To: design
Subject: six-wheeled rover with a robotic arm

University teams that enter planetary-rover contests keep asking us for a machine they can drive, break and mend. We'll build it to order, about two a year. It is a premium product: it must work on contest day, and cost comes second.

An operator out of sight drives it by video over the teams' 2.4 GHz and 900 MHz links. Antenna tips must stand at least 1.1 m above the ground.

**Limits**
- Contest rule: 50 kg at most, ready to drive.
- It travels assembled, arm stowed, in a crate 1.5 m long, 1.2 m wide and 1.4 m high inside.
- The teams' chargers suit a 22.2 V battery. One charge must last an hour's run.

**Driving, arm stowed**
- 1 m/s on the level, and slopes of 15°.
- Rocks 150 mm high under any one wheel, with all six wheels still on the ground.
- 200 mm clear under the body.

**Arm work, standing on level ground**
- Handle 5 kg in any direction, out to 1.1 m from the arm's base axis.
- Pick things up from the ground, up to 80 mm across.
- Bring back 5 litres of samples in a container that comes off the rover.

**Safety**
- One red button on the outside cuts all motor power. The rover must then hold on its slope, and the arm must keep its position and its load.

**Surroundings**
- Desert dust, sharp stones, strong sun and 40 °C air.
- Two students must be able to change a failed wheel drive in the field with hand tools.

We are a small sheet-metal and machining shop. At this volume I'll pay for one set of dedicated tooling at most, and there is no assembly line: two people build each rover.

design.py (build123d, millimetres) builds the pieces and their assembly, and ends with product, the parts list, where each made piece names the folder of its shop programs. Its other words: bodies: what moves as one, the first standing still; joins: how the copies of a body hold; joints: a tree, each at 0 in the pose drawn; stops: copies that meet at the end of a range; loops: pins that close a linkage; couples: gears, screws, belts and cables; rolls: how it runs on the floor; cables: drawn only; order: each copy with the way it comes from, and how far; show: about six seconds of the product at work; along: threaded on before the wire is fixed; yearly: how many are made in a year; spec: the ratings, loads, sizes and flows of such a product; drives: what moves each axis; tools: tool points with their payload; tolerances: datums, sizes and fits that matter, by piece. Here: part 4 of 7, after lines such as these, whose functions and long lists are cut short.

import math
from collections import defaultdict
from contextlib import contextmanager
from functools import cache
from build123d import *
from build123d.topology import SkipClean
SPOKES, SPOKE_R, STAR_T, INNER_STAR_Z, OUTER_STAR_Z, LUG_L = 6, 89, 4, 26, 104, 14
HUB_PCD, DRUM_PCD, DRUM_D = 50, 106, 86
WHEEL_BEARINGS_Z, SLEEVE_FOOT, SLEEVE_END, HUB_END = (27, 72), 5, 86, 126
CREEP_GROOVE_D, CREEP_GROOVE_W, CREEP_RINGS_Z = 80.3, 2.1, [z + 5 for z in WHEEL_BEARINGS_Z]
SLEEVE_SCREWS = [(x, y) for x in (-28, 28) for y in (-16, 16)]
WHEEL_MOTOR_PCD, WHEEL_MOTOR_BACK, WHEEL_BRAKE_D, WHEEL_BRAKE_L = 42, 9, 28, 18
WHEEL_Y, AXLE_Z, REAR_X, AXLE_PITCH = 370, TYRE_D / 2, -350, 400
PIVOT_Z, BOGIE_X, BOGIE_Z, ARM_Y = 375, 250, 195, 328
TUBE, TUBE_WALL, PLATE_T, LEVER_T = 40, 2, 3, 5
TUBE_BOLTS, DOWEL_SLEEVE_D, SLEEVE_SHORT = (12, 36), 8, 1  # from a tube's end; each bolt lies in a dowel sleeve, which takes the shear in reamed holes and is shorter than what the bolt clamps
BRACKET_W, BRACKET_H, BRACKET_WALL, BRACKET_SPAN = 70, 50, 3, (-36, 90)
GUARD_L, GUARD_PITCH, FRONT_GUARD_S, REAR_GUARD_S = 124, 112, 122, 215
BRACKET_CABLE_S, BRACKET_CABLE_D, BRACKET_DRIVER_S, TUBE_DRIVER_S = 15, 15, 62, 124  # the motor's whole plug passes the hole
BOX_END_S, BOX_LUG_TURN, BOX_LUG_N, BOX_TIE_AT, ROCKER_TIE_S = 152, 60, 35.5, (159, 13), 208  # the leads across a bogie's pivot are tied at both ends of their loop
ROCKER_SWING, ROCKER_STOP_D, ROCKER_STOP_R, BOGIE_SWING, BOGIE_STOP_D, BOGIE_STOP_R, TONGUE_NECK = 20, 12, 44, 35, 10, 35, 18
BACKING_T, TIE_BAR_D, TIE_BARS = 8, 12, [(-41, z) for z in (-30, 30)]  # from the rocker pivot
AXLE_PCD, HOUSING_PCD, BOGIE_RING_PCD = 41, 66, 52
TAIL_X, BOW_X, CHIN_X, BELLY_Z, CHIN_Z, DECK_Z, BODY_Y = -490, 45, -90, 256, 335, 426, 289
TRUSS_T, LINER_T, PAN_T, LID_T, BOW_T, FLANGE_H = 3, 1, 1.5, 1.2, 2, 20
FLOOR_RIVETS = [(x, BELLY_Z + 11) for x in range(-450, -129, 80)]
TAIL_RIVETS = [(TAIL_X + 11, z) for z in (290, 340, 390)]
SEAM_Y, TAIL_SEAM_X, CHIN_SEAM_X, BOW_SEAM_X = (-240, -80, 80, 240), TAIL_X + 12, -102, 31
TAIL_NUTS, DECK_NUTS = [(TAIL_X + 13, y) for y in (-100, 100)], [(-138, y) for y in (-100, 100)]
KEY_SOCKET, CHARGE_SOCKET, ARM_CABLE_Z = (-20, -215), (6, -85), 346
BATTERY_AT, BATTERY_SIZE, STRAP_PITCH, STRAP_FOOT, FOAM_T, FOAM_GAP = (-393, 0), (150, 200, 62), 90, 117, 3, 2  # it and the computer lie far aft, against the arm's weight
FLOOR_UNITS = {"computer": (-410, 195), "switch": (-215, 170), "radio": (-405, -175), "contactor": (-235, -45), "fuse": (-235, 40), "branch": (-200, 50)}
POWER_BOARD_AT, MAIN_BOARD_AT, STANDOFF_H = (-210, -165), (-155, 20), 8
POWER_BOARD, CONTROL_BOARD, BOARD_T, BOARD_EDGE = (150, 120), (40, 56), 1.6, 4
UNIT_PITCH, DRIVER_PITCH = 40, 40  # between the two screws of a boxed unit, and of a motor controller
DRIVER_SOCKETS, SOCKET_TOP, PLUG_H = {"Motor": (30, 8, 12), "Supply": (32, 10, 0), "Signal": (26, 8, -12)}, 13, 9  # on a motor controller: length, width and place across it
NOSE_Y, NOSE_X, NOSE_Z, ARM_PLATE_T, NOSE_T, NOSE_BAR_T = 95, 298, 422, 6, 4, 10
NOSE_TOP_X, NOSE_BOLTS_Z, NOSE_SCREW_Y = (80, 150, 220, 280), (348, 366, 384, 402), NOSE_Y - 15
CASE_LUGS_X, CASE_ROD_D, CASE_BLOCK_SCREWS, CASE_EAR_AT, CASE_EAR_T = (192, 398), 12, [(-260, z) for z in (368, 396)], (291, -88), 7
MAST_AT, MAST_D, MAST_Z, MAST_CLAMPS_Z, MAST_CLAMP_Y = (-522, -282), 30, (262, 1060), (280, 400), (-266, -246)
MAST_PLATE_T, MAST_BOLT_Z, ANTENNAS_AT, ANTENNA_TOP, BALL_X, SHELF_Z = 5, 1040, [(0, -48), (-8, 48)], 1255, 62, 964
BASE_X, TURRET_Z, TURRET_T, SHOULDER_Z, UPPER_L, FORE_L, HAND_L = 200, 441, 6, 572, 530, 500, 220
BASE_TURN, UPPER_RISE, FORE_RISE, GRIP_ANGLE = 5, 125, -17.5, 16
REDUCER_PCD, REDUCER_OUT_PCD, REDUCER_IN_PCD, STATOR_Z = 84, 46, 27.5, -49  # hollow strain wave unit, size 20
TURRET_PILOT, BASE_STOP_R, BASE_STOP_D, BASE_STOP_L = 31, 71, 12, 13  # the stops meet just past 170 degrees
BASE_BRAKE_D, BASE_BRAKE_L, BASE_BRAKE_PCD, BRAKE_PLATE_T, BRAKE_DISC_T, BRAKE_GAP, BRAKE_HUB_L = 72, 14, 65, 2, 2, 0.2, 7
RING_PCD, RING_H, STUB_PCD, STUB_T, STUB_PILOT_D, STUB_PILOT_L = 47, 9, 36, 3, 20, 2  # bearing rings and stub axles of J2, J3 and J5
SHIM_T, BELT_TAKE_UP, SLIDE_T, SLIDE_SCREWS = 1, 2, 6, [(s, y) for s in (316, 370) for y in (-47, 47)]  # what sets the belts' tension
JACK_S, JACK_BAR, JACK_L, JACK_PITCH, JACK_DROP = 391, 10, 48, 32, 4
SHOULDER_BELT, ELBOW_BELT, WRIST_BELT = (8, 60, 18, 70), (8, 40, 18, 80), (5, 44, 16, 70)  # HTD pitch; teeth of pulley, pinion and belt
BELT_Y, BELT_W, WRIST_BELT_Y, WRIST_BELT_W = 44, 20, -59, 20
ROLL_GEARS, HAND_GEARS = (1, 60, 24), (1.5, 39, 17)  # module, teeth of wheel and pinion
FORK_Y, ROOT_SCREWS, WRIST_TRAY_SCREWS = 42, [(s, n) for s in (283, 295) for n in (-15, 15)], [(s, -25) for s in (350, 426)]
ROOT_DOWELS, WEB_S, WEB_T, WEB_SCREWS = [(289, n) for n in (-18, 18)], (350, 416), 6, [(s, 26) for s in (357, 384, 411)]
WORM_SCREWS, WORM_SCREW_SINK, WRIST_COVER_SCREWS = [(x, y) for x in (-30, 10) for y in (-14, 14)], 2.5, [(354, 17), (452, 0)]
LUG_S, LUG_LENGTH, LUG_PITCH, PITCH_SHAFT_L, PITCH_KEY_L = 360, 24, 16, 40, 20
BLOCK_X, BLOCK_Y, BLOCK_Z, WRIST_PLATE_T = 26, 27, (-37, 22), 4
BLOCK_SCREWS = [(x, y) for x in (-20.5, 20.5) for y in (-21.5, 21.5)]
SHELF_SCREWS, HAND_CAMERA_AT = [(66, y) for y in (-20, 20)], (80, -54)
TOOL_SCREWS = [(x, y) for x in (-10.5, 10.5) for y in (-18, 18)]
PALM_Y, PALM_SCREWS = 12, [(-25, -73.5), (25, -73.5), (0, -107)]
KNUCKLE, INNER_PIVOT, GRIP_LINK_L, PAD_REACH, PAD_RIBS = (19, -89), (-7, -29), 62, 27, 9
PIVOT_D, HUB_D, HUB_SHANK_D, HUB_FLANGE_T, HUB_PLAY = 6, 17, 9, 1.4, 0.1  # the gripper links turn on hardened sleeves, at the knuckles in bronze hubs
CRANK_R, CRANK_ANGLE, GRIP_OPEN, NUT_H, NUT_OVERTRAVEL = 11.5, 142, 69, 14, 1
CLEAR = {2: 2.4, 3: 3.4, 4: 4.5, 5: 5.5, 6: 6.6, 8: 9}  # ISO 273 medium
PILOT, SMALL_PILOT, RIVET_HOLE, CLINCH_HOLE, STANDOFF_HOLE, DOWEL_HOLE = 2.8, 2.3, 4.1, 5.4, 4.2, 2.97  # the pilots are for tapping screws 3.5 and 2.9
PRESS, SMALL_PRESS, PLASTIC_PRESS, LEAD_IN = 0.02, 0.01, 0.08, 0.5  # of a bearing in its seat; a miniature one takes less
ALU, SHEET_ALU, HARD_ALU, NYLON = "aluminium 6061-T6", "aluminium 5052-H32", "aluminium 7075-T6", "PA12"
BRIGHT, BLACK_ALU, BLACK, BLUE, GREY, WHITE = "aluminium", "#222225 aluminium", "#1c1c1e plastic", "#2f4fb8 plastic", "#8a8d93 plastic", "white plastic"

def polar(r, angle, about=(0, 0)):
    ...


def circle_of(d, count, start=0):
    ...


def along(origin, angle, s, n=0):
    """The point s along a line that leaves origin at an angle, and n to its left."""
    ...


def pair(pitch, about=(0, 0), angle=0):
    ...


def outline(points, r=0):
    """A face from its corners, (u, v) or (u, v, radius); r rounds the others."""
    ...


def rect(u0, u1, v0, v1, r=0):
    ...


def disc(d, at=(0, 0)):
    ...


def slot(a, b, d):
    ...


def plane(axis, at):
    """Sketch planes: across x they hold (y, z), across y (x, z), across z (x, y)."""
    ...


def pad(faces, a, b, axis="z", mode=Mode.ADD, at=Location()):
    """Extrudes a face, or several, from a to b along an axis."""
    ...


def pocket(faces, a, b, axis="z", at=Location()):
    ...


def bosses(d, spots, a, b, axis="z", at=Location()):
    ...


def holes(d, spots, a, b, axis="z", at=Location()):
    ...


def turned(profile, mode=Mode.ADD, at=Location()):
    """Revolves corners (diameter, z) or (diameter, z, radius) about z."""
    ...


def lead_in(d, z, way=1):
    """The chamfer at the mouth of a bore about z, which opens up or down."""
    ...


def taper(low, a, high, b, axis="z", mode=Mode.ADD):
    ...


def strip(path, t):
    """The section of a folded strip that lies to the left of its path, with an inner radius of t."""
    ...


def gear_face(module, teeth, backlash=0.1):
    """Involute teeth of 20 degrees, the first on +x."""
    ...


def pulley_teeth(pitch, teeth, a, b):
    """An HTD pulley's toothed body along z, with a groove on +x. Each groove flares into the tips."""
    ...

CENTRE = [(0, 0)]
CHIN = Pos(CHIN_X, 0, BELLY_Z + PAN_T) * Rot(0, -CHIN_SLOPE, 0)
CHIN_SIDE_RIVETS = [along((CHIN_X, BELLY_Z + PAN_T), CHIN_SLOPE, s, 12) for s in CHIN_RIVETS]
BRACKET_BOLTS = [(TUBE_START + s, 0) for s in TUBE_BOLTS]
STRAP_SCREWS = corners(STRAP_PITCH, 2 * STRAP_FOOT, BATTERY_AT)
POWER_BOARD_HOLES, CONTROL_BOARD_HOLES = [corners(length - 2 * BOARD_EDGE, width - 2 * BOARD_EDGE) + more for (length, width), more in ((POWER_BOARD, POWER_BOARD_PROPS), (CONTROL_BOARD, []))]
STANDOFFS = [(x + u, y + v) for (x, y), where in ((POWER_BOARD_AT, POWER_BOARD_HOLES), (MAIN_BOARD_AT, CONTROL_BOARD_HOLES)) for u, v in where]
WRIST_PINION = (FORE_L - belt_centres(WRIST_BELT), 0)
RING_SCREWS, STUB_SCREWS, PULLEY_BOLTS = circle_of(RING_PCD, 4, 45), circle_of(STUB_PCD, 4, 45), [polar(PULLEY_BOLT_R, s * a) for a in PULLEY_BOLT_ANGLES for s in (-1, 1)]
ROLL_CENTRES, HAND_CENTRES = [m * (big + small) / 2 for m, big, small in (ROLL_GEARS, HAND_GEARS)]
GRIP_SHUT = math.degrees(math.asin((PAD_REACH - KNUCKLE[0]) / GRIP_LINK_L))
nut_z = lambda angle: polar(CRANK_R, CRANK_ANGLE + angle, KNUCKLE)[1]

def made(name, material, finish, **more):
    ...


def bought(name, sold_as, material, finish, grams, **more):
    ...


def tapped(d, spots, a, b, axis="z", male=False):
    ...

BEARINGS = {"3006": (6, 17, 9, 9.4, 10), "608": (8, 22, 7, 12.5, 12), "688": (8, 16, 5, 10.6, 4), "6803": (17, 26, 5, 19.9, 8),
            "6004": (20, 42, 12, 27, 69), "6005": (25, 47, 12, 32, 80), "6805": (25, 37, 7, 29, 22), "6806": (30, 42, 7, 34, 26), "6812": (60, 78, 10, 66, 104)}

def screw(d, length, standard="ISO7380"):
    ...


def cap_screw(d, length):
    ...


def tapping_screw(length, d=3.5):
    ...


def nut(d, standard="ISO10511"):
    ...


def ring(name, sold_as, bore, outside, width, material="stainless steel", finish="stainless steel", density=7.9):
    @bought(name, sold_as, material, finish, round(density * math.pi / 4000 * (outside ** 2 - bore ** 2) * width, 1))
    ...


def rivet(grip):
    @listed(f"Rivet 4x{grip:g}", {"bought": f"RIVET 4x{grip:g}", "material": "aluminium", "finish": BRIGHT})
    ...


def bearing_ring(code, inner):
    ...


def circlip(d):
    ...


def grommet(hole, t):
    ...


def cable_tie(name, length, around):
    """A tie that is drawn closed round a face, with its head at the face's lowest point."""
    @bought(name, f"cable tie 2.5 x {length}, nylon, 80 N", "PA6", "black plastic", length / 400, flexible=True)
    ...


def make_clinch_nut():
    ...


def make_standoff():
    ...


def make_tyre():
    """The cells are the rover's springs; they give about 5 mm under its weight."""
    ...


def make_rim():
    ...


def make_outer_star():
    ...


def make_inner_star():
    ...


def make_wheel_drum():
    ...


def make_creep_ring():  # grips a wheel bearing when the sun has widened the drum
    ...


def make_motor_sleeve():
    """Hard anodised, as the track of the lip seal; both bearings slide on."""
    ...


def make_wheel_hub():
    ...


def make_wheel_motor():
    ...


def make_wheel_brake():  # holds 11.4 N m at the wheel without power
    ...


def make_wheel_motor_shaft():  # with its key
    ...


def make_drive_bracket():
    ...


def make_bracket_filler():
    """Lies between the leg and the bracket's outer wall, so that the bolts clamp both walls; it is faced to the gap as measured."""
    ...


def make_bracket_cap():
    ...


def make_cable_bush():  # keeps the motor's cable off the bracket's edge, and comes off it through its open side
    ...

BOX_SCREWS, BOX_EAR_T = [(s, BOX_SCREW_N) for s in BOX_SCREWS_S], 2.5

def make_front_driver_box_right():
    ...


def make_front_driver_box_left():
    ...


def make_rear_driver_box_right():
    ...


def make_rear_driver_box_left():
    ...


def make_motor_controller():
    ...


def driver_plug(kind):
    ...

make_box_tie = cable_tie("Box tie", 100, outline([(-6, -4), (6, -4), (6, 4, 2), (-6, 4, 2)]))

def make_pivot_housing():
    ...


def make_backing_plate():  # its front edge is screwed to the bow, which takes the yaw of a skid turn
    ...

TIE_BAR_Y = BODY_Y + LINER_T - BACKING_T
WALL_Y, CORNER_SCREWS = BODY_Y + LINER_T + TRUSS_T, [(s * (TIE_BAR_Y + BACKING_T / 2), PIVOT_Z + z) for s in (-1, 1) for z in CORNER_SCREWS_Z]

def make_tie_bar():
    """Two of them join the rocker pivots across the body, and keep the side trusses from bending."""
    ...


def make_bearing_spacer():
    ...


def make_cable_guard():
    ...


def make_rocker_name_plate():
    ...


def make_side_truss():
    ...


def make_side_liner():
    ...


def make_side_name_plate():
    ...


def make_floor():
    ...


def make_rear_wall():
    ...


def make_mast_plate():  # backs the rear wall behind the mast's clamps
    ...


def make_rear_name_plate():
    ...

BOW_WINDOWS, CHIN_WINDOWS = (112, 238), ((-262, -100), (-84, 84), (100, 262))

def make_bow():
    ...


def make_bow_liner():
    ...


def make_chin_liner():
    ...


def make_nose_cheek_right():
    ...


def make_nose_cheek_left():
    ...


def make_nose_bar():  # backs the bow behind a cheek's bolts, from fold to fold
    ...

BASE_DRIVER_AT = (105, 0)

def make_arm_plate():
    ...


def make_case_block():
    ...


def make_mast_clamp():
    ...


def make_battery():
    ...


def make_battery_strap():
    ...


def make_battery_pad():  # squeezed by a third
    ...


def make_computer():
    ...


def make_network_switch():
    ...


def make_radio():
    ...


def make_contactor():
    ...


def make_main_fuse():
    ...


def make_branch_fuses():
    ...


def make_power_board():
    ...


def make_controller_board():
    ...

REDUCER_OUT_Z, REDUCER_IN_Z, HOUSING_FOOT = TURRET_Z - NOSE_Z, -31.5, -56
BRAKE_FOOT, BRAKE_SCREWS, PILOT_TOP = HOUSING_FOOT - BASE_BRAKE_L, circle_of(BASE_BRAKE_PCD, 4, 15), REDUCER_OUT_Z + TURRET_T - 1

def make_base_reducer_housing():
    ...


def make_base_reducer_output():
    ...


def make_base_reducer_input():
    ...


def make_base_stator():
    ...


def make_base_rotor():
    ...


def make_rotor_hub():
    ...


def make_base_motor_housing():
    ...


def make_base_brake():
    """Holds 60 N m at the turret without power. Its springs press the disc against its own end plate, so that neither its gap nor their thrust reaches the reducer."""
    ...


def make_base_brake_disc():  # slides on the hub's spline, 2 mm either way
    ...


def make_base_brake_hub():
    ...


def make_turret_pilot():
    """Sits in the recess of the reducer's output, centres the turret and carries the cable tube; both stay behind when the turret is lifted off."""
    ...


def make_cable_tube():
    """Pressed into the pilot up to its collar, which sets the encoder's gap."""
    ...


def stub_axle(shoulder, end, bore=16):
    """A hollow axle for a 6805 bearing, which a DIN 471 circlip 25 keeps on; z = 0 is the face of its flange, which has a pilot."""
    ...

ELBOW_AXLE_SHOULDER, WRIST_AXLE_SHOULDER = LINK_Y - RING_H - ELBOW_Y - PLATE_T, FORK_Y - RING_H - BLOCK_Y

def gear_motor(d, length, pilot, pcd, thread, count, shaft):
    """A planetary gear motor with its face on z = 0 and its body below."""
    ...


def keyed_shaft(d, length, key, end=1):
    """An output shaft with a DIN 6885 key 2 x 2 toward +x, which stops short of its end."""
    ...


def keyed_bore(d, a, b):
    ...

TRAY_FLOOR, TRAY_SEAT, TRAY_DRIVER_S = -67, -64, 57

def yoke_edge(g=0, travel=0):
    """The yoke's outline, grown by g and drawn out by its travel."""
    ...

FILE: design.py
@made("Jack lug", ALU, BRIGHT)
def make_jack_lug():
    """Its screw draws the yoke back to tension the wrist's belt, and keeps it there."""
    h = JACK_BAR / 2
    with BuildPart() as p:
        pad(rect(-h, h, 0, JACK_BAR), -LUG_LENGTH / 2, LUG_LENGTH / 2, "y")
        holes(3, pair(LUG_PITCH, angle=90), 0, JACK_BAR)
        holes(CLEAR[4], [(0, h)], -h, h, "x")
    return p.part


PULLEY_SEAT, PULLEY_WEB, PULLEY_PCD = 51, 4, 17
PULLEY_DOWELS, PULLEY_SCREWS = pair(PULLEY_PCD), [polar(PULLEY_PCD / 2, a) for a in (60, 120, 240, 300)]
PULLEY_FACES = [-WRIST_BELT_Y - PULLEY_SEAT + k * (WRIST_BELT_W / 2 + 1) for k in (-1, 1)]


@made("Wrist pulley", ALU, "#4a4540 aluminium")
def make_wrist_pulley():
    """z = 0 lies on the axle's end; two dowels carry the torque."""
    low, high = PULLEY_FACES
    with BuildPart() as p:
        pulley_teeth(*WRIST_BELT[:2], low, high)
        holes(25, CENTRE, low, 0)
        holes(60, CENTRE, PULLEY_WEB, high)
        holes(8, CENTRE, 0, PULLEY_WEB)
        holes(CLEAR[3], PULLEY_SCREWS, 0, PULLEY_WEB)
        holes(3, PULLEY_DOWELS, 0, PULLEY_WEB)
    return p.part


@made("Wrist axle", HARD_ALU, BRIGHT)
def make_wrist_axle():
    with BuildPart() as p:
        stub_axle(WRIST_AXLE_SHOULDER, FORK_Y + PLATE_T - 2 - BLOCK_Y)
    return p.part


@made("Wrist drive axle", HARD_ALU, BRIGHT)
def make_wrist_drive_axle():
    end = PULLEY_SEAT - BLOCK_Y
    with BuildPart() as p:
        stub_axle(WRIST_AXLE_SHOULDER, end, 8)
        holes(3, PULLEY_SCREWS, end - 11, end)
        holes(DOWEL_HOLE, PULLEY_DOWELS, end - 6, end)
    return p.part


@made("Wrist cover", NYLON, BLACK)
def make_wrist_cover():
    back, face = -FORK_Y - PLATE_T, -76
    edge = lambda g: outline([(346 + g, 26 - g, 5), (346 + g, -24 + g, 5), (FORE_L + 41 - g, -43 + g, 37 - g), (FORE_L + 41 - g, 43 - g, 37 - g)])
    with BuildPart() as p:
        pad(edge(0), back, face + 4, "y")
        taper(edge(0), face + 4, edge(4), face, "y")
        taper(disc(62, (FORE_L, 0)), face, disc(52, (FORE_L, 0)), face - 8, "y")
        taper(outline([(358, -25), (436, -32.6), (436, 33.7), (358, 26.9)], 2), face + 4, outline([(366, -23), (426, -28.5), (426, 29.5), (366, 24.5)], 2), face - 6.5, "y")
        pad(rect(274, 348, -24, 26, 3), back, back - 6, "y")  # it reaches back over the root's screws, with a step
        taper(rect(300, 348, -24, 26, 3), back - 6, rect(304, 348, -21, 23, 3), back - 13, "y")
        pocket(rect(276, 346, -22, 24, 2), back, back - 4.4, "y")
        pocket(rect(305, 346, -20, 22, 2), back, back - 11.4, "y")
        pocket(edge(1.6), back, face + 3.6, "y")
        holes(7, WEB_SCREWS + WRIST_TRAY_SCREWS, back, back - 2.8, "y")
        pocket([disc(50, (FORE_L, 0)), Pos(*WRIST_PINION) * yoke_edge(1, BELT_TAKE_UP)], face + 4, face - 4.5, "y")
        pocket(rect(FORE_L - 12, FORE_L + 45, -45, 45), back, WRIST_BELT_Y - 8, "y")  # the pulley shows here
        bosses(9, WRIST_COVER_SCREWS, back, face + 2, "y")
        holes(CLEAR[3], WRIST_COVER_SCREWS, back, face, "y")
        holes(6.2, WRIST_COVER_SCREWS, back - 22, face - 8, "y")
    return p.part


WRIST_DRIVER_S = 385


@made("Wrist tray", NYLON, BLACK)
def make_wrist_tray():
    top, y = -31, FORK_Y + PLATE_T
    edge = lambda g: [(314 + g, top), (432 - g, top), (432 - g, -52), (416 - g / 2, TRAY_FLOOR - 2 + g), (354 + g / 2, TRAY_FLOOR - 2 + g), (314 + g, -42)]
    with BuildPart() as p:
        pad(outline(edge(0)), -y, y, "y")
        chamfer(p.edges().filter_by(Axis.Y, reverse=True).filter_by(lambda e: e.center().Z < -45), 2.5)
        pocket(outline(edge(2)), 4.5 - y, y - 4.5, "y")
        for s in (-1, 1):
            for x, n in WRIST_TRAY_SCREWS:
                pad(rect(x - 5, x + 5, top - 4, n + 4.5), s * FORK_Y, s * (FORK_Y - 8), "y")
            holes(SMALL_PILOT, WRIST_TRAY_SCREWS, s * FORK_Y, s * (FORK_Y - 8), "y")
        pocket(rect(-10, 18, -45, top + 5, 4), 429, 433, "x")  # the hand's leads swing through here
        bosses(7, pair(66, (WRIST_DRIVER_S, 0), 90), TRAY_FLOOR - 5, TRAY_SEAT)
        holes(SMALL_PILOT, pair(66, (WRIST_DRIVER_S, 0), 90), TRAY_FLOOR - 5, TRAY_SEAT)
    return p.part


@bought("Wrist controller", "three-channel DC motor controller 24 V 3 x 5 A, CAN, lamp output, on a heat spreader", "aluminium, FR4", "#1f7a45 plastic", 55)
def make_wrist_controller():
    with BuildPart() as p:
        pad(rect(-27, 27, -37, 37, 3), 0, 2)
        pad(rect(-26, 26, -29, 29, 1), 2, 9)
        pad([rect(-24, -16, -26, 26), rect(16, 24, -26, 26)], 9, 15)
        holes(CLEAR[3], pair(66, angle=90), 0, 2)
    return p.part


# ---------------------------------------------------------------- hand: z runs from the wrist's centre away from the fingers

CAP_SCREWS, CAP_TOP, SLIP_RING_SCREWS = BLOCK_SCREWS[::3], 62, pair(35, angle=45)
WRIST_PLATE_Z = BLOCK_Z[0] - WRIST_PLATE_T
FLANGE_Z, TOOL_Z, SPINDLE_TOP = -47, -62, BLOCK_Z[1] + 4
GRIP_MOTOR_PCD, HAND_MOTOR_PCD, HAND_GEAR_W, GRIP_BEARING_Z = 17, 22, 8, TOOL_Z - BEARINGS["3006"][2]
PALM_FLANGE, PINION_L, GRIP_KEY_Z, INDEX_AT = 6, 19, TOOL_Z + 4.5, (-21.5, 0)


@made("Wrist block", ALU, "#c4c6c8 aluminium")
def make_wrist_block():
    low, high = BLOCK_Z
    with BuildPart() as p:  # one bore for two 6806 bearings, which the plate and the cap keep in
        pad(rect(-BLOCK_X, BLOCK_X, -BLOCK_Y, BLOCK_Y), low, high)
        holes(42 - PRESS, CENTRE, low, high)
        lead_in(42 - PRESS, high)
        lead_in(42 - PRESS, low, -1)
        holes(3, BLOCK_SCREWS, low, low + 11)
        holes(3, CAP_SCREWS, high - 7, high)
        for s in (-1, 1):
            holes(3, STUB_SCREWS, s * BLOCK_Y, s * (BLOCK_Y - 7.5), "y")
        holes(STUB_PILOT_D, CENTRE, -BLOCK_Y, BLOCK_Y, "y")  # one bore centres both axles
    return p.part


@made("Wrist plate", ALU, "#b5aea6 aluminium")
def make_wrist_plate():
    with BuildPart() as p:
        pad(outline([(-36, -32), (52, -32), (72, -26), (72, 26), (52, 38), (-36, 32)], 5), 0, WRIST_PLATE_T)
        holes(38, CENTRE, 0, WRIST_PLATE_T)
        holes(14, [(HAND_CENTRES, 0)], 0, WRIST_PLATE_T)
        holes(CLEAR[3], BLOCK_SCREWS + [(HAND_CENTRES + x, y) for x, y in circle_of(HAND_MOTOR_PCD, 4, 45)], 0, WRIST_PLATE_T)
        holes(3.8, SHELF_SCREWS, 0, WRIST_PLATE_T)
    return p.part


@made("Hand spindle", HARD_ALU, BRIGHT)
def make_hand_spindle():  # the groove takes a DIN 471 circlip 30
    low, high = BLOCK_Z
    with BuildPart() as p:
        turned([(22.4, FLANGE_Z), (50, FLANGE_Z), (50, FLANGE_Z + 4), (34, FLANGE_Z + 4), (34, low), (29.98, low), (29.98, high), (28.6, high), (28.6, high + 1.6), (29.98, high + 1.6),
                (29.98, SPINDLE_TOP - 0.5), (29, SPINDLE_TOP), (22.4, SPINDLE_TOP)])
        holes(3, TOOL_SCREWS, FLANGE_Z, FLANGE_Z + 4)
        holes(4.1, [INDEX_AT], FLANGE_Z, FLANGE_Z + 4)
    return p.part


@bought("Index magnet", "neodymium disc magnet 4 x 4", "neodymium", "nickel", 0.4)
def make_index_magnet():
    with BuildPart() as p:
        bosses(4, CENTRE, 0, 4)
    return p.part


@bought("Index switch", "flat Hall switch 5 V, potted, with its lead", "PBT", BLACK, 0.5)
def make_index_switch():  # J6 is homed on it
    with BuildPart() as p:
        pad(rect(-14, 2, -4, 4, 1), -1.4, 0)
    return p.part


HAND_MOTOR, GRIP_MOTOR = "planetary gear motor 28 mm, 24 V 20 W, 38 rpm, 2.4 N m, peak 3.6, encoder", "planetary gear motor 22 mm, 24 V 20 W, 160 rpm, 0.7 N m, peak 1, encoder"


@bought("Hand motor", HAND_MOTOR, "steel", "#a58a66 steel", 190, threads=tapped(3, circle_of(HAND_MOTOR_PCD, 4, 45), 0, -6))
def make_hand_motor():
    return gear_motor(28, 76, 13.9, HAND_MOTOR_PCD, 3, 4, 6)


@bought("Hand motor shaft", HAND_MOTOR, "steel", "steel", 7)
def make_hand_motor_shaft():
    return keyed_shaft(6, 27, 16)


@bought("Grip motor", GRIP_MOTOR, "steel", "steel", 110, threads=tapped(2, circle_of(GRIP_MOTOR_PCD, 2, 90), 0, -6))
def make_grip_motor():
    return gear_motor(22, 66, 11.9, GRIP_MOTOR_PCD, 2, 2, 4)


@bought("Grip motor shaft", GRIP_MOTOR, "steel", "steel", 2)
def make_grip_motor_shaft():
    with BuildPart() as p:  # with a flat for the set screw
        bosses(3.98, CENTRE, -9.9, 12)
        pocket(rect(1.5, 2, -2, 2), 3, 12)
    return p.part


@made("Hand gear", HARD_ALU, BLACK_ALU)
def make_hand_gear():
    with BuildPart() as p:
        pad(gear_face(*HAND_GEARS[:2]), FLANGE_Z - HAND_GEAR_W, FLANGE_Z)
        bosses(52, CENTRE, TOOL_Z, FLANGE_Z)
        holes(10.5, CENTRE, TOOL_Z, FLANGE_Z)
        holes(12, CENTRE, FLANGE_Z - 2.5, FLANGE_Z)  # the motor's pilot
        holes(CLEAR[3], TOOL_SCREWS, TOOL_Z, FLANGE_Z)
        holes(CLEAR[2], circle_of(GRIP_MOTOR_PCD, 2, 90), TOOL_Z, FLANGE_Z)
        holes(4.5, circle_of(GRIP_MOTOR_PCD, 2, 90), TOOL_Z, FLANGE_Z - 4)
        holes(3.2, [(0, GRIP_KEY_Z)], 0, 26, "x")  # for the screw's set screw and its key, below the teeth
    return p.part


@made("Hand pinion", "stainless steel 303", "blackened steel")
def make_hand_pinion():
    with BuildPart() as p:
        pad(gear_face(HAND_GEARS[0], HAND_GEARS[2]), 0, HAND_GEAR_W)
        bosses(17, CENTRE, HAND_GEAR_W, PINION_L)
        keyed_bore(6, 0, PINION_L)
        holes(4, [(0, PINION_L - 4)], -9, 0, "x")
    return p.part


@made("Slip ring cap", NYLON, BLACK)
def make_slip_ring_cap():
    low = BLOCK_Z[1]
    with BuildPart() as p:
        pad(rect(-BLOCK_X, BLOCK_X, -BLOCK_Y, BLOCK_Y, 3), low, low + 4)
        turned([(0, low), (46, low), (46, CAP_TOP), (0, CAP_TOP)])
        holes(39.6, CENTRE, low, CAP_TOP - 8)
        holes(22.4, CENTRE, low, CAP_TOP)
        holes(CLEAR[3], CAP_SCREWS, low, low + 4)
        holes(SMALL_PILOT, SLIP_RING_SCREWS, CAP_TOP - 8, CAP_TOP)
    return p.part


make_cap_tie = cable_tie("Cap tie", 200, disc(46).fuse(outline([polar(23, 150), (-25.6, 0, 1), polar(23, 210)])).clean().face())

SLIP_RING = "capsule slip ring 22 mm with flange, 12 ways, 2 A"


@bought("Slip ring", SLIP_RING, "PBT, gold contacts", BLACK, 22)
def make_slip_ring():
    with BuildPart() as p:
        turned([(8.1, -26), (22, -26), (22, 0), (44, 0), (44, 2.5), (0, 2.5), (0, -10), (8.1, -10)])
        holes(CLEAR[3], SLIP_RING_SCREWS, 0, 2.5)
    return p.part


@bought("Slip ring rotor", SLIP_RING, "PBT, gold contacts", BLACK, 5)
def make_slip_ring_rotor():  # its disc is driven by the spindle's mouth
    low = SPINDLE_TOP - CAP_TOP
    with BuildPart() as p:
        turned([(0, low - 3), (22.3, low - 3), (22.3, low), (8, low), (8, -10.1), (0, -10.1)])
    return p.part


LAMP_AT = (46, 57, -8)


@made("Camera bracket", NYLON, BLACK)
def make_camera_bracket():
    top = WRIST_PLATE_Z
    with BuildPart() as p:
        pad(rect(61, 71, -26, 26, 2), top - 9, top)
        pad(slot((69, top - 8), HAND_CAMERA_AT, 16), 0, 8, "y")
        holes(CLEAR[4], [HAND_CAMERA_AT], 0, 8, "y")
        pad(outline([(61, 18), (71, 18), (71, 28), (46, LAMP_AT[1] + 4), (30, LAMP_AT[1] + 4), (30, 49), (46, 36)]), top - 4, top)  # reaches round the fork to the lamp
        pad(rect(30, 46, top - 4, LAMP_AT[2] + 4, 2), LAMP_AT[1], LAMP_AT[1] + 4, "y")
        holes(PILOT, SHELF_SCREWS, top - 9, top)
        holes(CLEAR[4], [(38, LAMP_AT[2] - 4)], LAMP_AT[1], LAMP_AT[1] + 4, "y")
    return p.part


@bought("Hand lamp", "LED work lamp 12 V 3 W in a frame", "aluminium", BLACK_ALU, 25, threads=tapped(4, CENTRE, 0, -6, "y"))
def make_hand_lamp():
    with BuildPart() as p:
        pad(rect(-28, 48, -13, 13, 3), 0, -7, "y")
        pocket(rect(8, 43, -9, 9, 2), -6, -7, "y")
        holes(4, CENTRE, 0, -6, "y")
    return p.part


KNUCKLES = [(s * KNUCKLE[0], KNUCKLE[1]) for s in (-1, 1)]
INNER_PIVOTS = [(s * (KNUCKLE[0] + INNER_PIVOT[0]), KNUCKLE[1] + INNER_PIVOT[1]) for s in (-1, 1)]
NUT_TOP, NUT_BOTTOM = nut_z(GRIP_SHUT) + NUT_H / 2 + NUT_OVERTRAVEL, nut_z(GRIP_OPEN) - NUT_H / 2
GRIP_Y = PALM_Y + 2.5  # the inside of a gripper link


@made("Palm", NYLON, BLACK)
def make_palm():
    with BuildPart() as p:
        bosses(52, CENTRE, TOOL_Z - PALM_FLANGE, TOOL_Z)
        pad(outline([(-30, TOOL_Z - 5), (30, TOOL_Z - 5), (30, -92), (16.5, -123), (-16.5, -123), (-30, -92)], 2), -PALM_Y, PALM_Y, "y")
        pocket(rect(-30, 30, -123, -112), -3.3, 3.3, "y")  # a fork for the inner links
        pocket(rect(-12.3, 12.3, NUT_BOTTOM, NUT_TOP), -PALM_Y, PALM_Y, "y")  # its foot stops the nut; the pads meet before the nut reaches its top
        holes(17 - PLASTIC_PRESS, CENTRE, GRIP_BEARING_Z, TOOL_Z)  # seat of the 30/6 bearing
        lead_in(17 - PLASTIC_PRESS, TOOL_Z)
        holes(13, CENTRE, NUT_TOP, TOOL_Z)
        holes(CLEAR[3], TOOL_SCREWS, TOOL_Z - PALM_FLANGE, TOOL_Z)
        holes(PIVOT_D + 0.3, KNUCKLES, -PALM_Y, PALM_Y, "y")
        holes(CLEAR[3], INNER_PIVOTS, -PALM_Y, PALM_Y, "y")  # the plates alone hold these pins
        holes(SMALL_PILOT, PALM_SCREWS, -PALM_Y, PALM_Y, "y")
    return p.part


@made("Palm plate", ALU, "#b5aea6 aluminium")
def make_palm_plate():
    with BuildPart() as p:
        pad(outline([(-31, -70), (31, -70), (31, -92), (17, -124), (-17, -124), (-31, -92)], 4), 0, 2)
        holes(PIVOT_D - PRESS, KNUCKLES, 0, 2)
        holes(2, [(s * x, z) for x, z in ((14, -73.5), (9, -108), (0, -119)) for s in (-1, 1) if s > 0 or x], 0, 2)
        holes(DOWEL_HOLE, INNER_PIVOTS, 0, 2)
        holes(CLEAR[3], PALM_SCREWS, 0, 2)
        pocket([slot((s * 8.3, KNUCKLE[1] - 6.5), (s * 8.3, KNUCKLE[1] + 6.5), 6) for s in (-1, 1)], 0, 2)
    return p.part


SCREW_TIP = NUT_BOTTOM + 2


@made("Grip screw", "stainless steel 303", "stainless steel", threads=tapped(6, CENTRE, GRIP_BEARING_Z, SCREW_TIP, male=True))
def make_grip_screw():  # runs in molybdenum disulphide grease
    top = FLANGE_Z - 3
    with BuildPart() as p:
        turned([(0, SCREW_TIP), (4.8, SCREW_TIP), (6, SCREW_TIP + 0.6), (6, TOOL_Z), (10, TOOL_Z), (10, top), (4, top), (4, TOOL_Z + 2), (0, TOOL_Z + 2)])
        holes(3, [(0, GRIP_KEY_Z)], 0, 5, "x")
    return p.part


@made("Grip nut", "phosphor bronze", "bronze", threads=tapped(6, CENTRE, -NUT_H / 2, NUT_H / 2))
def make_grip_nut():
    with BuildPart() as p:
        pad(rect(-12, 12, -NUT_H / 2, NUT_H / 2), 0.2 - PALM_Y, PALM_Y - 0.2, "y")
        pocket([rect(*sorted((s * 5.5, s * 12)), -1.55, 1.55) for s in (-1, 1)], -PALM_Y, PALM_Y, "y")
        holes(6, CENTRE, -NUT_H / 2, NUT_H / 2)
    return p.part


CRANK_PIN, FINGER_PIVOT = polar(CRANK_R, CRANK_ANGLE), (0, -GRIP_LINK_L)


@made("Gripper link", SHEET_ALU, "#c2bab2 aluminium")
def make_gripper_link():
    t, y = 2, GRIP_Y + 2
    cheek = outline([(11, -52), (11, 13, 11), (-18, 14.5, 14), (-7.5, -GRIP_LINK_L - 7.5, 7), (8, -GRIP_LINK_L - 7.5, 7), (8, -56)])
    with BuildPart() as p:
        for s in (-1, 1):
            pad(cheek, s * GRIP_Y, s * y, "y")
        pad(strip([(10, -y), (15, -y), (15, y), (10, y)], t), -50, -20)
        holes(HUB_SHANK_D, CENTRE, -y, y, "y")
        holes(PIVOT_D - PRESS, [FINGER_PIVOT], -y, y, "y")
        holes(DOWEL_HOLE, [CRANK_PIN], -y, y, "y")
    return p.part


@made("Knuckle hub", "phosphor bronze", "bronze")
def make_knuckle_hub():
    """Pressed into a link's cheek, whose outside is z = 0. At the grip's peak a knuckle carries 1560 N, which presses its two hubs with 34 MPa."""
    low, bore, shank = PALM_Y - GRIP_Y + HUB_PLAY, PIVOT_D + 0.04, HUB_SHANK_D + 0.03
    with BuildPart() as p:
        turned([(bore, low), (shank - 0.6, low), (shank, low + 0.3), (shank, 0), (HUB_D, 0), (HUB_D, HUB_FLANGE_T), (bore, HUB_FLANGE_T)])
        holes(2, circle_of(13, 4, 45), 0, HUB_FLANGE_T)
    return p.part


@made("Inner link", ALU, BRIGHT)
def make_inner_link():
    with BuildPart() as p:
        pad(slot((0, 0), FINGER_PIVOT, 7.5), -3, 3, "y")
        holes(3.1, [(0, 0), FINGER_PIVOT], -3, 3, "y")
    return p.part


FINGER_TIP = -HAND_L - polar(GRIP_LINK_L, GRIP_ANGLE - 90, KNUCKLE)[1]


FINGER_BACK, FINGER_INSERTS = Pos(8, 0, -14) * Rot(0, 90 + math.degrees(math.atan2(4, 28)), 0), [(12, 0), (20, 0)]


def pad_face(a, b):
    """The band between two copies of the finger's hollow gripping curve, a and b behind it. The heel stands back, so that the tips meet first."""
    arc = lambda g: [(g + 1 - PAD_REACH, -28), (g + 4.5 - PAD_REACH, (FINGER_TIP - 28) / 2), (g - PAD_REACH, FINGER_TIP)]
    return Face(Wire([Edge.make_three_point_arc(*arc(a)), Edge.make_line(arc(a)[2], arc(b)[2]), Edge.make_three_point_arc(*arc(b)[::-1]), Edge.make_line(arc(b)[0], arc(a)[0])]))


@made("Finger", NYLON, BLACK)
def make_finger():
    y = GRIP_Y - 0.3
    with BuildPart() as p:
        pad(outline([(8, 7, 7), (-8, 7, 7), (-8, -11, 4), (3 - PAD_REACH, -25), (3 - PAD_REACH, FINGER_TIP), (-11, FINGER_TIP, 3), (4, -42, 30), (8, -14, 20)]), -y, y, "y")
        pad(outline([(-y, 10), (y, 10), (y, -34), (10, FINGER_TIP), (-10, FINGER_TIP), (-y, -34)]), -30, 10, "x", Mode.INTERSECT)
        pocket(pad_face(-6, 3), -y, y, "y")
        pocket(outline([(-2.5, -34), (-11, -34), (-30, -25.5), (-30, 8), (-6.5, 8)]), -3.3, 3.3, "y")
        holes(PIVOT_D + 0.2, CENTRE, -y, y, "y")
        holes(3.1, [INNER_PIVOT], -y, y, "y")
        holes(4, FINGER_INSERTS, -5, 0, at=FINGER_BACK)
    return p.part


@made("Finger pad", "rubber", "#8fa3b5 rubber")
def make_finger_pad():
    with BuildPart() as p:
        pad(pad_face(0, 3), -10, 10, "y")
        face = pad_face(0, 3).edges().filter_by(GeomType.CIRCLE).sort_by(Axis.X)[0]
        holes(1.6, [tuple(face @ (k / PAD_RIBS))[:2] for k in range(1, PAD_RIBS)], -10, 10, "y")
    return p.part


# ---------------------------------------------------------------- places, bodies and order of assembly

places, bodies, joins, order = defaultdict(list), defaultdict(list, frame=[]), [], []
joints, stops, loops, couples, drives, cables = [], [], [], [], [], []
steps = [order]
X, Y, Z, BACK, RIGHT, DOWN = (1, 0, 0), (0, 1, 0), (0, 0, 1), (-1, 0, 0), (0, -1, 0), (0, 0, -1)


def point(at, p=(0, 0, 0)):
    return [round(v, 3) for v in (at * Pos(*p)).position]


def heading(at, way=Z):
    return [round(v, 5) for v in (at * Pos(*way)).position - at.position]


def facing(origin, way, x=None):
    """A place whose z points that way."""
    return Location(Plane(origin, x_dir=x or (Y if abs(way[0]) > 0.9 else X), z_dir=way))


def spots(points, at, way, frame=Location()):
    """Places for fasteners: points in the plane across an axis, at a height, with their heads that way."""
    axis = "xyz"[[abs(v) for v in way].index(1)]
    return [frame * facing(tuple(plane(axis, at).from_local_coords(p)), way) for p in points]


def copy(piece, body, at):
    places[piece.title].append(at)
    bodies[body].append(name := f"{piece.title}-{len(places[piece.title])}")
    return name


def step(names, way, travel, before=()):
    """before lists the moves that lead to the last one, from the place outward."""
    steps[-1].append({"put": names, "path": [[travel * v for v in way], *map(list, before)]} if before else {"put": names, "from": way, "travel": travel})


def put(piece, body, at, way=Z, travel=60, on=None, how="glue", before=()):
    """One step: a piece comes to one place, or copies of it to several, along a direction of its own."""
    many = at if isinstance(at, list) else [at]
    names = [copy(piece, body, a) for a in many]
    step(names, heading(many[0], way), travel, before)
    joins.extend([name, on, how] for name in names if on)
    return names if isinstance(at, list) else names[0]


def put_unit(parts, at, way=Z, travel=60):
    """The parts of one bought unit, as (piece, body) or (piece, body, place in the unit)."""
    names = [copy(piece, body, at * (own[0] if own else Location())) for piece, body, *own in parts]
    step(names, heading(at, way), travel)
    return names


def put_bearing(code, outer, inner, at, seat, way=Z):
    names = put_unit([(bearing_ring(code, False), outer), (bearing_ring(code, True), inner)], at, way, 120)
    joins.append([names[0], seat, "press"])
    return names[1]


def put_in_place(piece, body, at, how):
    steps[-1].append({"put": [name := copy(piece, body, at)], "in_place": how})
    return name


def put_belt(piece, body, at):
    return put_in_place(piece, body, at, "wound")


@contextmanager
def aside(name, way, travel=300, before=()):
    """What is put inside is built on the bench, and comes as one."""
    steps.append([])
    yield
    order.append({"group": name, "steps": steps.pop()})
    step([f"@{name}"], list(way), travel, before)


def hinge(name, on, moves, at, way=Z, span=None, **more):
    joints.append({"name": name, "type": "hinge", "on": on, "moves": moves, "at": point(at), "axis": heading(at, way), **({"range": list(span)} if span else {}), **more})


def drive(joint, by, rated, peak, speed, **more):
    drives.append({"joint": joint, "by": by, "rated": rated, "peak": peak, "speed": speed, **more})


SIDES = {-1: "right", 1: "left"}
washer = lambda d, outside, t: ring(f"Washer {d}x{outside}", f"plain washer {CLEAR[d]:g} x {outside} x {t:g}", CLEAR[d], outside, t)

spacer = lambda bore, outside, length: ring(f"Spacer {bore:g}x{length:g}", f"spacer sleeve {bore:g} x {outside:g} x {length:g}", bore, outside, length)
stop_sleeve = lambda d, length: ring(f"Stop sleeve {length:g}", f"steel sleeve with a rubber jacket {d / 2 + 0.3:g} x {d} x {length:g}", d / 2 + 0.3, d, length, "steel", "black rubber", 4)
shoulder_shim = ring("Shim 25x0.9", "stack of shim rings 25 x 32, picked to leave 0.1 of end play", 25.1, 32, SHIM_T - 0.1)
dowel_sleeve = lambda length: ring(f"Dowel sleeve {length:g}", f"steel dowel sleeve 6.2 x {DOWEL_SLEEVE_D} h6 x {length:g}, chamfered", 6.2, DOWEL_SLEEVE_D, length, "steel", "bright steel", 7.85)
pivot_sleeve = lambda length: ring(f"Pivot sleeve {length:g}", f"hardened and ground steel sleeve 4.2 x {PIVOT_D} m6 x {length:g}, chamfered", 4.2, PIVOT_D, length, "hardened steel", "bright steel", 7.85)


def upright(s, y, t, frame=Location()):
    """A plate drawn in x and y stands on side s, between y and y + t from the middle."""
    return frame * facing((0, y + t if s > 0 else -y, 0), RIGHT)


def outward(s, y, at=(0, 0), turn=0, frame=Location()):
    """On side s, y from the middle, with z outward and x turned up from forward."""
    return frame * facing((at[0], s * y, at[1]), (0, s, 0), (math.cos(math.radians(turn)), 0, math.sin(math.radians(turn))))


# The body
floor = put(make_floor, "frame", Location(), travel=10)
put(make_clinch_nut, "frame", spots(STRAP_SCREWS, BELLY_Z, DOWN), on=floor, how="press")
put(make_standoff, "frame", spots(STANDOFFS, BELLY_Z, Z), DOWN, on=floor, how="press")
MAST = Pos(*MAST_AT, 0)
with aside("rear wall", Z):
    rear_wall = put(make_rear_wall, "frame", Location())
    put(make_clinch_nut, "frame", spots(TAIL_NUTS, DECK_Z - PAN_T, DOWN), on=rear_wall, how="press")
    put(make_rear_name_plate, "frame", facing((TAIL_X, 35, 340), BACK), on=rear_wall)
    mast_clamps = put(make_mast_clamp, "frame", [MAST * Pos(0, 0, z) for z in MAST_CLAMPS_Z], BACK)
    put(make_mast_plate, "frame", facing((TAIL_X + PAN_T, 0, 0), X))
    put(tapping_screw(16), "frame", spots([(y, z) for y in MAST_CLAMP_Y for z in MAST_CLAMPS_Z], TAIL_X + PAN_T + MAST_PLATE_T, X))
put(rivet(2 * PAN_T), "frame", spots([(TAIL_SEAM_X, y) for y in SEAM_Y], BELLY_Z, DOWN))
with aside("bow", Z):
    bow = put(make_bow, "frame", Location())
    put(grommet(20, BOW_T), "frame", facing((BOW_X, 0, ARM_CABLE_Z + 6), X), travel=15)
    put(make_chin_liner, "frame", CHIN * Pos(78, 0, BOW_T), travel=30, on=bow)
    put(make_bow_liner, "frame", [facing((BOW_X - BOW_T, s * sum(BOW_WINDOWS) / 2, 380.5), BACK) for s in SIDES], travel=30, on=bow)
    case_block = put(make_case_block, "frame", Location(), X)
    put(tapping_screw(13), "frame", spots(CASE_BLOCK_SCREWS, BOW_X - BOW_T, BACK))
put(rivet(PAN_T + BOW_T), "frame", spots([(CHIN_SEAM_X, y) for y in SEAM_Y], BELLY_Z, DOWN))
housings, wall = {}, WALL_Y
for s in SIDES:
    out = (0, s, 0)
    put(make_side_liner, "frame", upright(s, BODY_Y, LINER_T), (0, 0, -s))
    truss = put(make_side_truss, "frame", upright(s, BODY_Y + LINER_T, TRUSS_T), (0, 0, -s))
    put(make_side_name_plate, "frame", upright(s, BODY_Y + LINER_T, 1), (0, 0, -s), on=f"Side liner-{(s + 3) // 2}")
    put(rivet(wall - BODY_Y + PAN_T), "frame", spots(FLOOR_RIVETS + TAIL_RIVETS, s * wall, out))
    put(rivet(wall - BODY_Y + BOW_T), "frame", spots(CHIN_SIDE_RIVETS, s * wall, out))
    put(make_backing_plate, "frame", upright(s, TIE_BAR_Y, BACKING_T, Pos(0, 0, PIVOT_Z)), (0, 0, s), 10, before=[(-150, 0, 0), (0, 0, 120)])
    put(screw(4, 10), "frame", spots([q for q in CORNER_SCREWS if q[0] * s > 0], BOW_X, X))
    pivot = outward(s, wall, (0, PIVOT_Z))
    with aside(f"{SIDES[s]} pivot housing", out):
        housings[s] = put(make_pivot_housing, "frame", pivot)
        put_bearing("6005", "frame", f"{SIDES[s]} rocker", pivot * Pos(0, 0, -6), housings[s])
        put(make_bearing_spacer, f"{SIDES[s]} rocker", pivot * Pos(0, 0, -29), DOWN)
        put_bearing("6005", "frame", f"{SIDES[s]} rocker", pivot * Pos(0, 0, -41), housings[s], DOWN)
    put(screw(5, 14), "frame", spots(circle_of(HOUSING_PCD, 4, 45), 4, Z, pivot))
    put(stop_sleeve(ROCKER_STOP_D, 15), "frame", outward(s, wall, (0, PIVOT_Z + ROCKER_STOP_R)))
    put(cap_screw(6, 25), "frame", outward(s, wall + 15, (0, PIVOT_Z + ROCKER_STOP_R)))

# The nose, with the drive of J1
NOSE = Pos(BASE_X, 0, NOSE_Z)
TURRET = Pos(BASE_X, 0, SHOULDER_Z) * Rot(0, 0, BASE_TURN)
TURNING, BASE_DRIVER = NOSE * Rot(0, 0, BASE_TURN), facing((*BASE_DRIVER_AT, NOSE_Z - ARM_PLATE_T), DOWN, Y)


def put_controller(body, at, fastener=screw(3, 5)):
    name = put(make_motor_controller, body, at)
    put(fastener, body, spots(pair(DRIVER_PITCH), 2, Z, at))
    for kind in DRIVER_SOCKETS:
        put(driver_plug(kind), body, at, travel=14, on=name, how="press")
    return name


def put_base_stop(body, at):
    put(spacer(6.2, BASE_STOP_D, BASE_STOP_L), body, at)
    put(screw(6, 18), body, at * Pos(0, 0, BASE_STOP_L))


with aside("nose", X):
    put(make_arm_plate, "frame", NOSE)
    put_controller("frame", BASE_DRIVER)
    for s, cheek in ((-1, make_nose_cheek_right), (1, make_nose_cheek_left)):
        put(cheek, "frame", Location(), DOWN)
        put(screw(5, 10), "frame", spots([(x, s * NOSE_SCREW_Y) for x in NOSE_TOP_X], NOSE_Z - ARM_PLATE_T - NOSE_T, DOWN), travel=14)
for s in SIDES:
    bolts = [(s * NOSE_SCREW_Y, z) for z in NOSE_BOLTS_Z]
    put(make_nose_bar, "frame", Pos(BOW_X - BOW_T, s * NOSE_SCREW_Y, 0) * Rot(0, 0, 90), Y)
    put(screw(5, 25), "frame", spots(bolts, BOW_X - BOW_T - NOSE_BAR_T, BACK))
    put(nut(5), "frame", spots(bolts, BOW_X + NOSE_T, X), travel=20)
for x, z in TIE_BARS:
    put(make_tie_bar, "frame", facing((x, 0, PIVOT_Z + z), Y), BACK, 20, before=[(0, 0, 120)])
for s in SIDES:
    put(screw(6, 20), "frame", spots(TIE_BARS, s * wall, (0, s, 0), Pos(0, 0, PIVOT_Z)))
with aside("base reducer", Z):
    reducer_output = put_unit([(make_base_reducer_housing, "frame"), (make_base_reducer_output, "turret", Rot(0, 0, BASE_TURN)), (make_base_reducer_input, "base rotor")], NOSE)[1]
    turret_pilot = put(make_turret_pilot, "turret", TURNING, on=reducer_output)
    cable_tube = put(make_cable_tube, "turret", TURNING, travel=100, on=turret_pilot, how="press")
with aside("base motor", DOWN):
    motor_housing = put(make_base_motor_housing, "frame", NOSE)
    base_stator = put(make_base_stator, "frame", NOSE * Pos(0, 0, STATOR_Z), on=motor_housing)
put(cap_screw(3, 20), "frame", spots(circle_of(REDUCER_PCD, 12), 8, Z, NOSE))
with aside("base rotor", DOWN, 80):
    rotor_hub = put(make_rotor_hub, "base rotor", NOSE)
    base_rotor = put(make_base_rotor, "base rotor", NOSE * Pos(0, 0, STATOR_Z), DOWN, on=rotor_hub)
put(make_base_brake_hub, "base rotor", NOSE, DOWN)
put(cap_screw(3, 35), "base rotor", spots(circle_of(REDUCER_IN_PCD, 6), HOUSING_FOOT - BRAKE_HUB_L, DOWN, NOSE))
put_unit([(make_base_brake, "frame"), (make_base_brake_disc, "base rotor")], NOSE, DOWN)
put(screw(3, 18), "frame", spots(BRAKE_SCREWS, BRAKE_FOOT, DOWN, NOSE))
put_base_stop("frame", NOSE * Pos(-BASE_STOP_R, 0, 0))
hinge("base", "frame", "turret", NOSE, span=(-170 - BASE_TURN, 170 - BASE_TURN))
hinge("base rotor", "frame", "base rotor", NOSE)
couples.append({"follows": "base rotor", "drive": "base", "ratio": -100, "between": ["Base reducer input-1", "Base reducer output-1"], "unit": True})
drive("base", [base_stator, base_rotor], 40, 82, 30, brake=True)

# Electrics in the body
FLOOR_Z = BELLY_Z + PAN_T
put(make_battery, "frame", Pos(*BATTERY_AT, FLOOR_Z), travel=200)
for k, where in enumerate(pair(STRAP_PITCH, BATTERY_AT), 1):
    at = Pos(*where, FLOOR_Z) * Rot(0, 0, 90)
    with aside(f"battery strap {k}", Z, 200):
        strap = put(make_battery_strap, "frame", at)
        put(make_battery_pad, "frame", at * Pos(0, 0, BATTERY_SIZE[2] + FOAM_GAP), DOWN, 80, on=strap)
put(screw(4, 8), "frame", spots(STRAP_SCREWS, FLOOR_Z + PAN_T, Z))
for piece, at in zip((make_computer, make_network_switch, make_radio, make_contactor, make_main_fuse, make_branch_fuses), FLOOR_UNITS.values()):
    put(piece, "frame", Pos(*at, FLOOR_Z), travel=200)
    put(screw(4, 8), "frame", spots(pair(UNIT_PITCH, at, 90), BELLY_Z, DOWN))
for piece, at, screws in ((make_power_board, POWER_BOARD_AT, POWER_BOARD_HOLES), (make_controller_board, MAIN_BOARD_AT, CONTROL_BOARD_HOLES)):
    put(piece, "frame", Pos(*at, BELLY_Z + STANDOFF_H), travel=200)
    put(screw(3, 6), "frame", spots(screws, BELLY_Z + STANDOFF_H + BOARD_T, Z, Pos(*at, 0)), travel=200)


def put_sleeves(body, points, s, start, end, frame, travel=60):
    """Dowel sleeves across the rover, in the middle of a stack whose faces are so far from its middle; they come from beyond the second."""
    way = 1 if end > start else -1
    return put(dowel_sleeve(abs(end - start) - SLEEVE_SHORT), body, spots(points, s * (start + way * SLEEVE_SHORT / 2), (0, s * way, 0), frame), travel=travel)


def through_bolts(body, points, s, head, foot, length, frame, travel=13, kind=screw):
    """M6 bolts across the rover, with their heads and their nuts so far from the middle."""
    way = (0, s if head > foot else -s, 0)
    put(kind(6, length), body, spots(points, s * head, way, frame), travel=length + 15)
    put(nut(6), body, spots(points, s * foot, (0, -way[1], 0), frame), travel=travel)


def on_leg(s, arm, distance, height):
    """The place of a controller on a leg, with its motor socket outboard."""
    return arm * facing((distance, height, 0), Y, BACK if heading(arm)[1] * s > 0 else X)


def put_tie(piece, body, at, on):
    joins.append([put_in_place(piece, body, at, "tied"), on, "tie"])


def put_wheel(s, name, carrier, x, slope, turn):
    """The bracket slides onto the end of its arm; four screws hold the wheel and its drive on it."""
    body, at = f"{SIDES[s]} {name} wheel", outward(s, WHEEL_Y, (x, AXLE_Z), slope)
    spun, arm = at * Rot(0, 0, turn), facing((x, s * ARM_Y, AXLE_Z), RIGHT if slope < 90 else Y, (math.cos(math.radians(slope)), 0, math.sin(math.radians(slope))))
    bolts, inner_face, outer_face = [along((x, AXLE_Z), slope, d) for d, _ in BRACKET_BOLTS], INSIDE - BRACKET_WALL, WHEEL_Y + SLEEVE_FOOT
    with aside(f"{body} bracket", heading(at, BACK), 100):
        bracket = put(make_drive_bracket, carrier, at, DOWN)
        put(make_bracket_filler, carrier, at * Pos(0, 0, OUTSIDE - WHEEL_Y), X)
        put(make_bracket_cap, carrier, at, BACK, on=bracket)
        if name != "middle":
            put_controller(carrier, on_leg(s, arm, BRACKET_DRIVER_S, BRACKET_H / 2))
    put_sleeves(carrier, bolts, s, outer_face, inner_face, Location(), 80)
    for face, way in ((inner_face, -s), (outer_face, s)):
        put(washer(6, 14, 1), carrier, spots(bolts, s * face, (0, way, 0)), travel=20)
    through_bolts(carrier, bolts, s, inner_face - 1, outer_face + 1, 80, Location(), 20, cap_screw)  # button heads aren't sold so long
    with aside(f"{body} unit", heading(at), 150):
        sleeve = put(make_motor_sleeve, carrier, at)
        motor = put_unit([(make_wheel_motor, carrier), (make_wheel_motor_shaft, body, Rot(0, 0, turn)), (make_wheel_brake, carrier)], at, DOWN, 130)[:2]
        put(screw(4, 12), carrier, spots(circle_of(WHEEL_MOTOR_PCD, 4, 45), SLEEVE_END + 5, Z, at))
        with aside(f"{body} drum", heading(at), 150):
            drum = put(make_wheel_drum, body, spun)
            put(make_inner_star, body, spun * Pos(0, 0, INNER_STAR_Z), travel=100)
            put(screw(4, 12), body, spots(circle_of(DRUM_PCD, SPOKES), 18, DOWN, spun))
            for z, way in zip(CREEP_RINGS_Z, (DOWN, Z)):
                put(make_creep_ring, body, spun * Pos(0, 0, z), way, 40)
            put_bearing("6812", body, carrier, at * Pos(0, 0, WHEEL_BEARINGS_Z[0]), drum, DOWN)
            put(ring("Wheel seal", "shaft seal 65 x 80 x 8, NBR", 65, 80, 8, "rubber NBR", "black rubber", 1.4), body, at * Pos(0, 0, 18), DOWN, on=drum, how="press")
            put_bearing("6812", body, carrier, at * Pos(0, 0, WHEEL_BEARINGS_Z[1]), drum)
            rim = put(make_rim, body, spun, travel=130)
            put(tapping_screw(16), body, spots(circle_of(2 * SPOKE_R, SPOKES), INNER_STAR_Z, DOWN, spun))
            tyre = put(make_tyre, body, spun, travel=130, on=rim)
        put(circlip(60), carrier, at * Pos(0, 0, WHEEL_BEARINGS_Z[1] + 10), on=sleeve, how="snap")
        put(make_wheel_hub, body, spun)
        put(washer(5, 20, 1.5), body, spun * Pos(0, 0, HUB_END))
        put(screw(5, 12), body, spun * Pos(0, 0, HUB_END + 1.5))
        put(make_outer_star, body, spun * Pos(0, 0, OUTER_STAR_Z))
        put(screw(5, 10), body, spots(circle_of(HUB_PCD, SPOKES), OUTER_STAR_Z + STAR_T, Z, spun))
        put(tapping_screw(16), body, spots(circle_of(2 * SPOKE_R, SPOKES), OUTER_STAR_Z + STAR_T, Z, spun))
    put(screw(4, 8), carrier, spots(SLEEVE_SCREWS, SLEEVE_FOOT - BRACKET_WALL, DOWN, at), travel=90)
    put(make_cable_bush, carrier, arm * facing((BRACKET_CABLE_S, BRACKET_H / 2, 0), Y), travel=15, on=bracket, how="press", before=[(0, -100 * s, 0), (0, 0, -250)])  # from below, once the motor's plug is through
    box = {"front": (make_front_driver_box_right, make_front_driver_box_left), "rear": (make_rear_driver_box_right, make_rear_driver_box_left)}.get(name)
    if box:
        cover = put(box[s > 0], carrier, arm, (0, 1, 0), 80)
        put(screw(3, 5), carrier, spots([tuple(point(arm, (*q, 0))[::2]) for q in BOX_SCREWS], s * (inner_face - BOX_EAR_T), (0, -s, 0)), travel=20)
    if name == "front":
        put_tie(make_box_tie, carrier, arm * Pos(BOX_TIE_AT[0], BOX_LUG_N, -s * BOX_TIE_AT[1]) * Rot(0, 90 + s * BOX_LUG_TURN, 0), cover)
    hinge(body, carrier, body, at, (0, 0, s))
    drive(body, motor, 8, 22, 498, brake=True)
    return body, tyre, arm


def put_guard(s, body, tube, along_tube):
    at = tube * Pos(along_tube, 0, 0) * Rot(0, 90 + 90 * s, 0)
    guard = put(make_cable_guard, body, at, Y)
    put(tapping_screw(9.5), body, spots(pair(GUARD_PITCH), TUBE / 2 + 2.5, Z, at))
    put(make_rocker_name_plate, body, at * Pos(0, 0, TUBE / 2 + 2.5), on=guard)


WHEEL_TURNS = {-1: (-25, -1, -83), 1: (5, 12, 14)}
PIVOT, BOGIE = Pos(0, 0, PIVOT_Z), Pos(BOGIE_X, 0, BOGIE_Z)
INSIDE, OUTSIDE = ARM_Y - TUBE / 2, ARM_Y + TUBE / 2
wheels, arms = [], {}
